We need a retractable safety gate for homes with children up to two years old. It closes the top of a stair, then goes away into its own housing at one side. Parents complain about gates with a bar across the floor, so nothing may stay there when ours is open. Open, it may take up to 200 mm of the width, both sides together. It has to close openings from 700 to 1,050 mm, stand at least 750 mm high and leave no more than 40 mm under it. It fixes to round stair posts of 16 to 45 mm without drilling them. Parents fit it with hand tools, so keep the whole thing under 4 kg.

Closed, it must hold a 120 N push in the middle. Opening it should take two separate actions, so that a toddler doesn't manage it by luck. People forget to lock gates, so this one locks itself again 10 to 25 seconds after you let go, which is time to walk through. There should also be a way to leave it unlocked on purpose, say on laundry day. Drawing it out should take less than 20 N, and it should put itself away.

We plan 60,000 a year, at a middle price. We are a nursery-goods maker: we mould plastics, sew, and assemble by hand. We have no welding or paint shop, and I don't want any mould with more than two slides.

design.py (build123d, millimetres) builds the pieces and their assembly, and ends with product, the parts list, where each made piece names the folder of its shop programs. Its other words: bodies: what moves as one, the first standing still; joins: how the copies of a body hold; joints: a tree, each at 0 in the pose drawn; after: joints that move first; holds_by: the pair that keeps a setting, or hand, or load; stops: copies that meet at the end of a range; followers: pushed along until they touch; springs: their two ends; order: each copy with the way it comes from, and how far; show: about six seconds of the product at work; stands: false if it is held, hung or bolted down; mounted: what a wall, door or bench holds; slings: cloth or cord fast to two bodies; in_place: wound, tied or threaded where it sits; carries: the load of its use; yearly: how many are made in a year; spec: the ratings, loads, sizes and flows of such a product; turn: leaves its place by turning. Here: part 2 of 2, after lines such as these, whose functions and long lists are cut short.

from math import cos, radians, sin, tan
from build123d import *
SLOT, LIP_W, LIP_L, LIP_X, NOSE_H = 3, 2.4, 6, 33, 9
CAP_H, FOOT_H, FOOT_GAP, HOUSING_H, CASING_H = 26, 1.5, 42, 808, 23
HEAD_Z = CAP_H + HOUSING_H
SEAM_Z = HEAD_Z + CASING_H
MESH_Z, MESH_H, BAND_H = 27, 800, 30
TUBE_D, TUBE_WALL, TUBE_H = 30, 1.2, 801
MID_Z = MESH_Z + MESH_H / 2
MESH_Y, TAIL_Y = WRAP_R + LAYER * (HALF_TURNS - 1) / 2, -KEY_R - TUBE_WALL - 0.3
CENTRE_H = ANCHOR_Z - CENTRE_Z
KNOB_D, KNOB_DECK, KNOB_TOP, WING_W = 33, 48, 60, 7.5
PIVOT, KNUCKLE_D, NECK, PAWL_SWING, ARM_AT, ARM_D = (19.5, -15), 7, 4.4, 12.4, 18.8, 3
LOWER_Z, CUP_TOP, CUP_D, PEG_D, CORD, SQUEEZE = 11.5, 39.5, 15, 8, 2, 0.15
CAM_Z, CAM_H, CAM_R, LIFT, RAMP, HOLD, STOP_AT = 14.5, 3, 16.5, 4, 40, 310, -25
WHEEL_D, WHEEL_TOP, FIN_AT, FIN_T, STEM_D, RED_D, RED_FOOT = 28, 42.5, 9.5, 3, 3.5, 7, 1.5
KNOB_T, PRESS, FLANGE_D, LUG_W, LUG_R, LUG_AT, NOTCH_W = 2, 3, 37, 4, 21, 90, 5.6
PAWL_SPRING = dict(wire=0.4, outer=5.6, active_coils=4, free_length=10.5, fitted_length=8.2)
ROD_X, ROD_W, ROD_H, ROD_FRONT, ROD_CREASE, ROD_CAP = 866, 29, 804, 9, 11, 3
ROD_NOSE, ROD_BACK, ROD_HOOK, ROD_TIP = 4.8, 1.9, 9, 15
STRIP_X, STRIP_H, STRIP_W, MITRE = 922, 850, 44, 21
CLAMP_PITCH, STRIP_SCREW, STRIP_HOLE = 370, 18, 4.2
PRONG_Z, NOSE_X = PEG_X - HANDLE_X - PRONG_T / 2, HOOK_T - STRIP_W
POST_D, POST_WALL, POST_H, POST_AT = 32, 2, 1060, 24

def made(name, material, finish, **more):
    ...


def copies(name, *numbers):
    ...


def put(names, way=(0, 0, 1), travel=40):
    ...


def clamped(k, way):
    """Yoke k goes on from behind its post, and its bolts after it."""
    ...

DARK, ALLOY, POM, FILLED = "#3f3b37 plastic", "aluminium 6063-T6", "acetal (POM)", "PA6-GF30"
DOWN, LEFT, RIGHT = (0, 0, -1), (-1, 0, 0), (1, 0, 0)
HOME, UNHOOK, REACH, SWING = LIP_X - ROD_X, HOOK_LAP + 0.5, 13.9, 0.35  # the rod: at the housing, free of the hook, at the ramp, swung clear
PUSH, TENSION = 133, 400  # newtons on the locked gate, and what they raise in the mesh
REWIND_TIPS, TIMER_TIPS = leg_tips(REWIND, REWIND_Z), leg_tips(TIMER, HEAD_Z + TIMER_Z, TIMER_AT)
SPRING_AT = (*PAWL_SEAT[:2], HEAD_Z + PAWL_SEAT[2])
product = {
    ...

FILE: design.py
    "pieces": {
        **dict([
            made("Housing", ALLOY, "#e4e3dc anodised aluminium"), made("Roller tube", ALLOY, "aluminium"), made("Locking rod", ALLOY, "#3f3b37 anodised aluminium"),
            *[made(name, FILLED, DARK) for name in ("Bottom cap", "Top casing", "Pawl", "Housing clamp", "Strip clamp", "Clamp yoke")],
            *[made(name, "PA6", DARK) for name in ("Lower lid", "Upper lid", "Top plug", "Bottom plug", "Handle")],
            made("Top cover", "PP", DARK), made("Knob", POM, DARK), made("Indicator", POM, "#c0281e plastic"),
            *[made(name, POM, "white plastic") for name in ("Release wheel", "Ratchet hub", "Bottom hub", "Spring plug")],
            made("Locking strip", "PA6", "#dcdbd2 plastic"),
            *[made(name, "spring steel", "steel") for name in ("Rewind spring", "Timer spring", "Knob spring", "Pawl spring")],
            made("Centre rod", "mild steel S235", "zinc steel"), made("Bracket", "mild steel S235", "blackened steel"),
            # mesh and bands are coated polyester
            made("Mesh", "fabric", "#6c6561 translucent mesh fabric"), made("Edge band", "fabric", "#242220 fabric"), made("End bead", "PVC", "black plastic"),
        ]),
        "Post": {"bought": "stair post, steel tube 32 x 2", "material": "mild steel S235", "finish": "#2e2b27 paint"},
        "O-ring": {"bought": "ORING 8x2"},
        "Lid screw": {"bought": "TAPPING 2.9x38"}, "Cap screw": {"bought": "TAPPING 2.9x16"},
        "Fixing screw": {"bought": "ISO10642 M4x10"}, "Fixing nut": {"bought": "ISO4032 M4"},  # the screws have a locking patch
        "Clamp bolt": {"bought": "ISO7045 M5x45", "finish": "blackened steel"}, "Clamp nut": {"bought": "ISO7040 M5"},
    },
    "bodies": {
        "frame": ["Housing-1"],
        "roller": ["Roller tube-1", "Ratchet hub-1", "Bottom hub-1", "End bead-1"],
        "rod": ["Locking rod-1", "Top plug-1", "Bottom plug-1", "Handle-1", "End bead-2"],
        "wheel": ["Release wheel-1", "Indicator-1"],
        "knob": ["Knob-1"],
        "pawl": ["Pawl-1"],
    },
    "joins": [
        *[["Mesh-1", other, "sew"] for other in ("Edge band-1", "Edge band-2", "End bead-1", "End bead-2")],
        *[[name, "Locking rod-1", "snap"] for name in ("Top plug-1", "Bottom plug-1", "Handle-1")], ["Top cover-1", "Top casing-1", "snap"],
    ],
    "joints": [
        # let go, the wheel creeps home against the grease; at the end of its range the knob rises half way and holds it there instead
        {"name": "timer", "type": "hinge", "on": "frame", "moves": "wheel", "at": (0, 0, HEAD_Z + CUP_TOP), "axis": DOWN, "range": [0, HOLD], "after": {"press": PRESS}},
        {"name": "press", "type": "slide", "on": "wheel", "moves": "knob", "at": (0, 0, HEAD_Z + WHEEL_TOP), "axis": DOWN, "range": [0, PRESS]},
        {"name": "pawl", "type": "hinge", "on": "frame", "moves": "pawl", "at": (*PIVOT, SPRING_AT[2]), "axis": DOWN, "range": [0, PAWL_SWING]},
        {"name": "roller", "type": "hinge", "on": "frame", "moves": "roller", "at": (0, 0, MID_Z), "axis": DOWN, "after": {"press": PRESS, "timer": HOLD}},
        {"name": "draw", "type": "turn-slide", "on": "frame", "moves": "rod", "at": (LIP_X, MESH_Y, MID_Z), "axis": RIGHT, "about": DOWN,
         "range": {"slide": [HOME, REACH], "turn": [0, 90]}, "holds_by": "hand", "after": {"press": PRESS, "timer": HOLD, "draw.slide": UNHOOK, "draw.turn": SWING}},
    ],
    "stops": [
        {"joint": "timer", "at": 0, "between": ["Release wheel-1", "Lower lid-1"]}, {"joint": "timer", "at": HOLD, "between": ["Knob-1", "Upper lid-1"]},
        {"joint": "press", "at": 0, "between": ["Knob-1", "Upper lid-1"]}, {"joint": "press", "at": PRESS, "between": ["Knob-1", "Release wheel-1"]},
        {"joint": "pawl", "at": 0, "between": ["Pawl-1", "Ratchet hub-1"]},
        {"joint": "draw.slide", "at": HOME, "between": ["Locking rod-1", "Housing-1"]}, {"joint": "draw.slide", "at": REACH, "between": ["Locking rod-1", "Locking strip-1"]},
    ],
    "followers": [{"joint": "pawl", "between": ["Pawl-1", "Release wheel-1"], "toward": -1}],
    "slings": [[name, "roller", "rod"] for name in ("Mesh-1", "Edge band-1", "Edge band-2")],
    "springs": [
        {"copy": "Rewind spring-1", "from": ["roller", REWIND_TIPS[0]], "to": ["frame", REWIND_TIPS[1]]},
        {"copy": "Timer spring-1", "from": ["frame", TIMER_TIPS[0]], "to": ["wheel", TIMER_TIPS[1]]},
        {"copy": "Knob spring-1", "from": ["wheel", (0, 0, HEAD_Z + WHEEL_TOP + RED_FOOT)], "to": ["knob", (0, 0, HEAD_Z + KNOB_TOP - KNOB_T)]},
        {"copy": "Pawl spring-1", "from": ["pawl", SPRING_AT], "to": ["frame", (SPRING_AT[0] + PAWL_SPRING["fitted_length"], *SPRING_AT[1:])]},
    ],
    "order": [
        put(["Post-1", "Post-2"]),
        {"group": "gate", "steps": [
            # bands and beads are sewn to the flat mesh, which is rolled up once it is in the tube; 13 turns of the bottom cap preload it
            put("Mesh-1"), {"put": ["Edge band-1", "Edge band-2"], "in_place": "wound"}, put(["End bead-1", "End bead-2"], travel=MESH_H + 10),
            put("Roller tube-1", travel=TUBE_H + 10), put("Locking rod-1", travel=ROD_H + 10), put("Top plug-1"), put("Bottom plug-1", DOWN),
            {"group": "motor", "steps": [put("Bottom hub-1"), put("Rewind spring-1"), put("Centre rod-1", travel=CENTRE_H + 20), put("Spring plug-1")]},
            put("@motor", DOWN, CENTRE_H + 20), put("Housing-1", travel=HOUSING_H + 10), put("Top casing-1"), put("Ratchet hub-1", travel=60),
            put("Pawl spring-1"), put("Pawl-1"), put("Lower lid-1"), put("O-ring-1"), put("Timer spring-1"), put("Release wheel-1"), put("Indicator-1"),
            put("Knob spring-1"), put("Knob-1", travel=50), put("Upper lid-1", travel=50), put(copies("Lid screw", 1, 2, 3, 4), travel=50),
            put("Bottom cap-1", DOWN), put(copies("Cap screw", 1, 2, 3, 4), DOWN), put("Handle-1", (0, -1, 0)),
        ]},
        *[step for k in (1, 2) for step in (
            {"group": f"hook {k}", "steps": [put(f"Housing clamp-{k}"), put(copies("Clamp nut", 2 * k - 1, 2 * k), RIGHT), put(f"Bracket-{k}", RIGHT),
                                            put(copies("Fixing nut", 2 * k - 1, 2 * k), LEFT), put(copies("Fixing screw", 2 * k - 1, 2 * k), RIGHT)]},
            put(f"@hook {k}", *((RIGHT, 60) if k == 1 else ((0, 0, 1), POST_H - SEAM_Z + 60))), *clamped(k, LEFT),
            put("@gate", travel=POST_H) if k == 1 else put("Top cover-1", travel=50))],
        {"group": "strip", "steps": [put(copies("Strip clamp", 1, 2, 3)), put(copies("Clamp nut", *range(5, 11)), LEFT), put(copies("Fixing nut", *range(5, 10)), RIGHT),
                                     put("Locking strip-1", LEFT, 60), put(copies("Fixing screw", *range(5, 10)), LEFT, 60)]},
        put("@strip", travel=POST_H), *clamped(3, RIGHT), *clamped(4, RIGHT), *clamped(5, RIGHT),
    ],
    "show": [
        {"move": {"press": PRESS}, "seconds": 0.3}, {"move": {"timer": 290}, "seconds": 0.8},
        {"move": {"draw.slide": UNHOOK}, "seconds": 0.3}, {"move": {"draw.turn": SWING}, "seconds": 0.2},
        {"move": {"draw.slide": HOME}, "seconds": 1.6}, {"move": {"draw.slide": UNHOOK}, "seconds": 1.6},
        {"move": {"draw.turn": 0}, "seconds": 0.2}, {"move": {"draw.slide": 0}, "seconds": 0.3},
        {"move": {"timer": 0}, "seconds": 1}, {"move": {"press": 0}, "seconds": 0.2},
    ],
    "carries": [{"on": ["Mesh-1"], "newtons": PUSH, "way": (0, 1, 0)}],
    "spec": {"loads": [{"on": "Locking strip-1", "newtons": TENSION, "way": LEFT, "at": (STRIP_X + NOSE_X, MESH_Y + ROD_HOOK, MID_Z + CLAMP_PITCH / 2)},
                       {"on": "Roller tube-1", "newtons": TENSION, "way": RIGHT, "at": (0, TUBE_D / 2, MID_Z)},
                       {"joint": "roller", "newton_metres": TENSION * MESH_Y / 1000}]},
    # each clamp grips its post by its two bolts, and the housing is caught between the two brackets' lips
    "stands": False,
    "mounted": ["Post-1", "Post-2"],
}
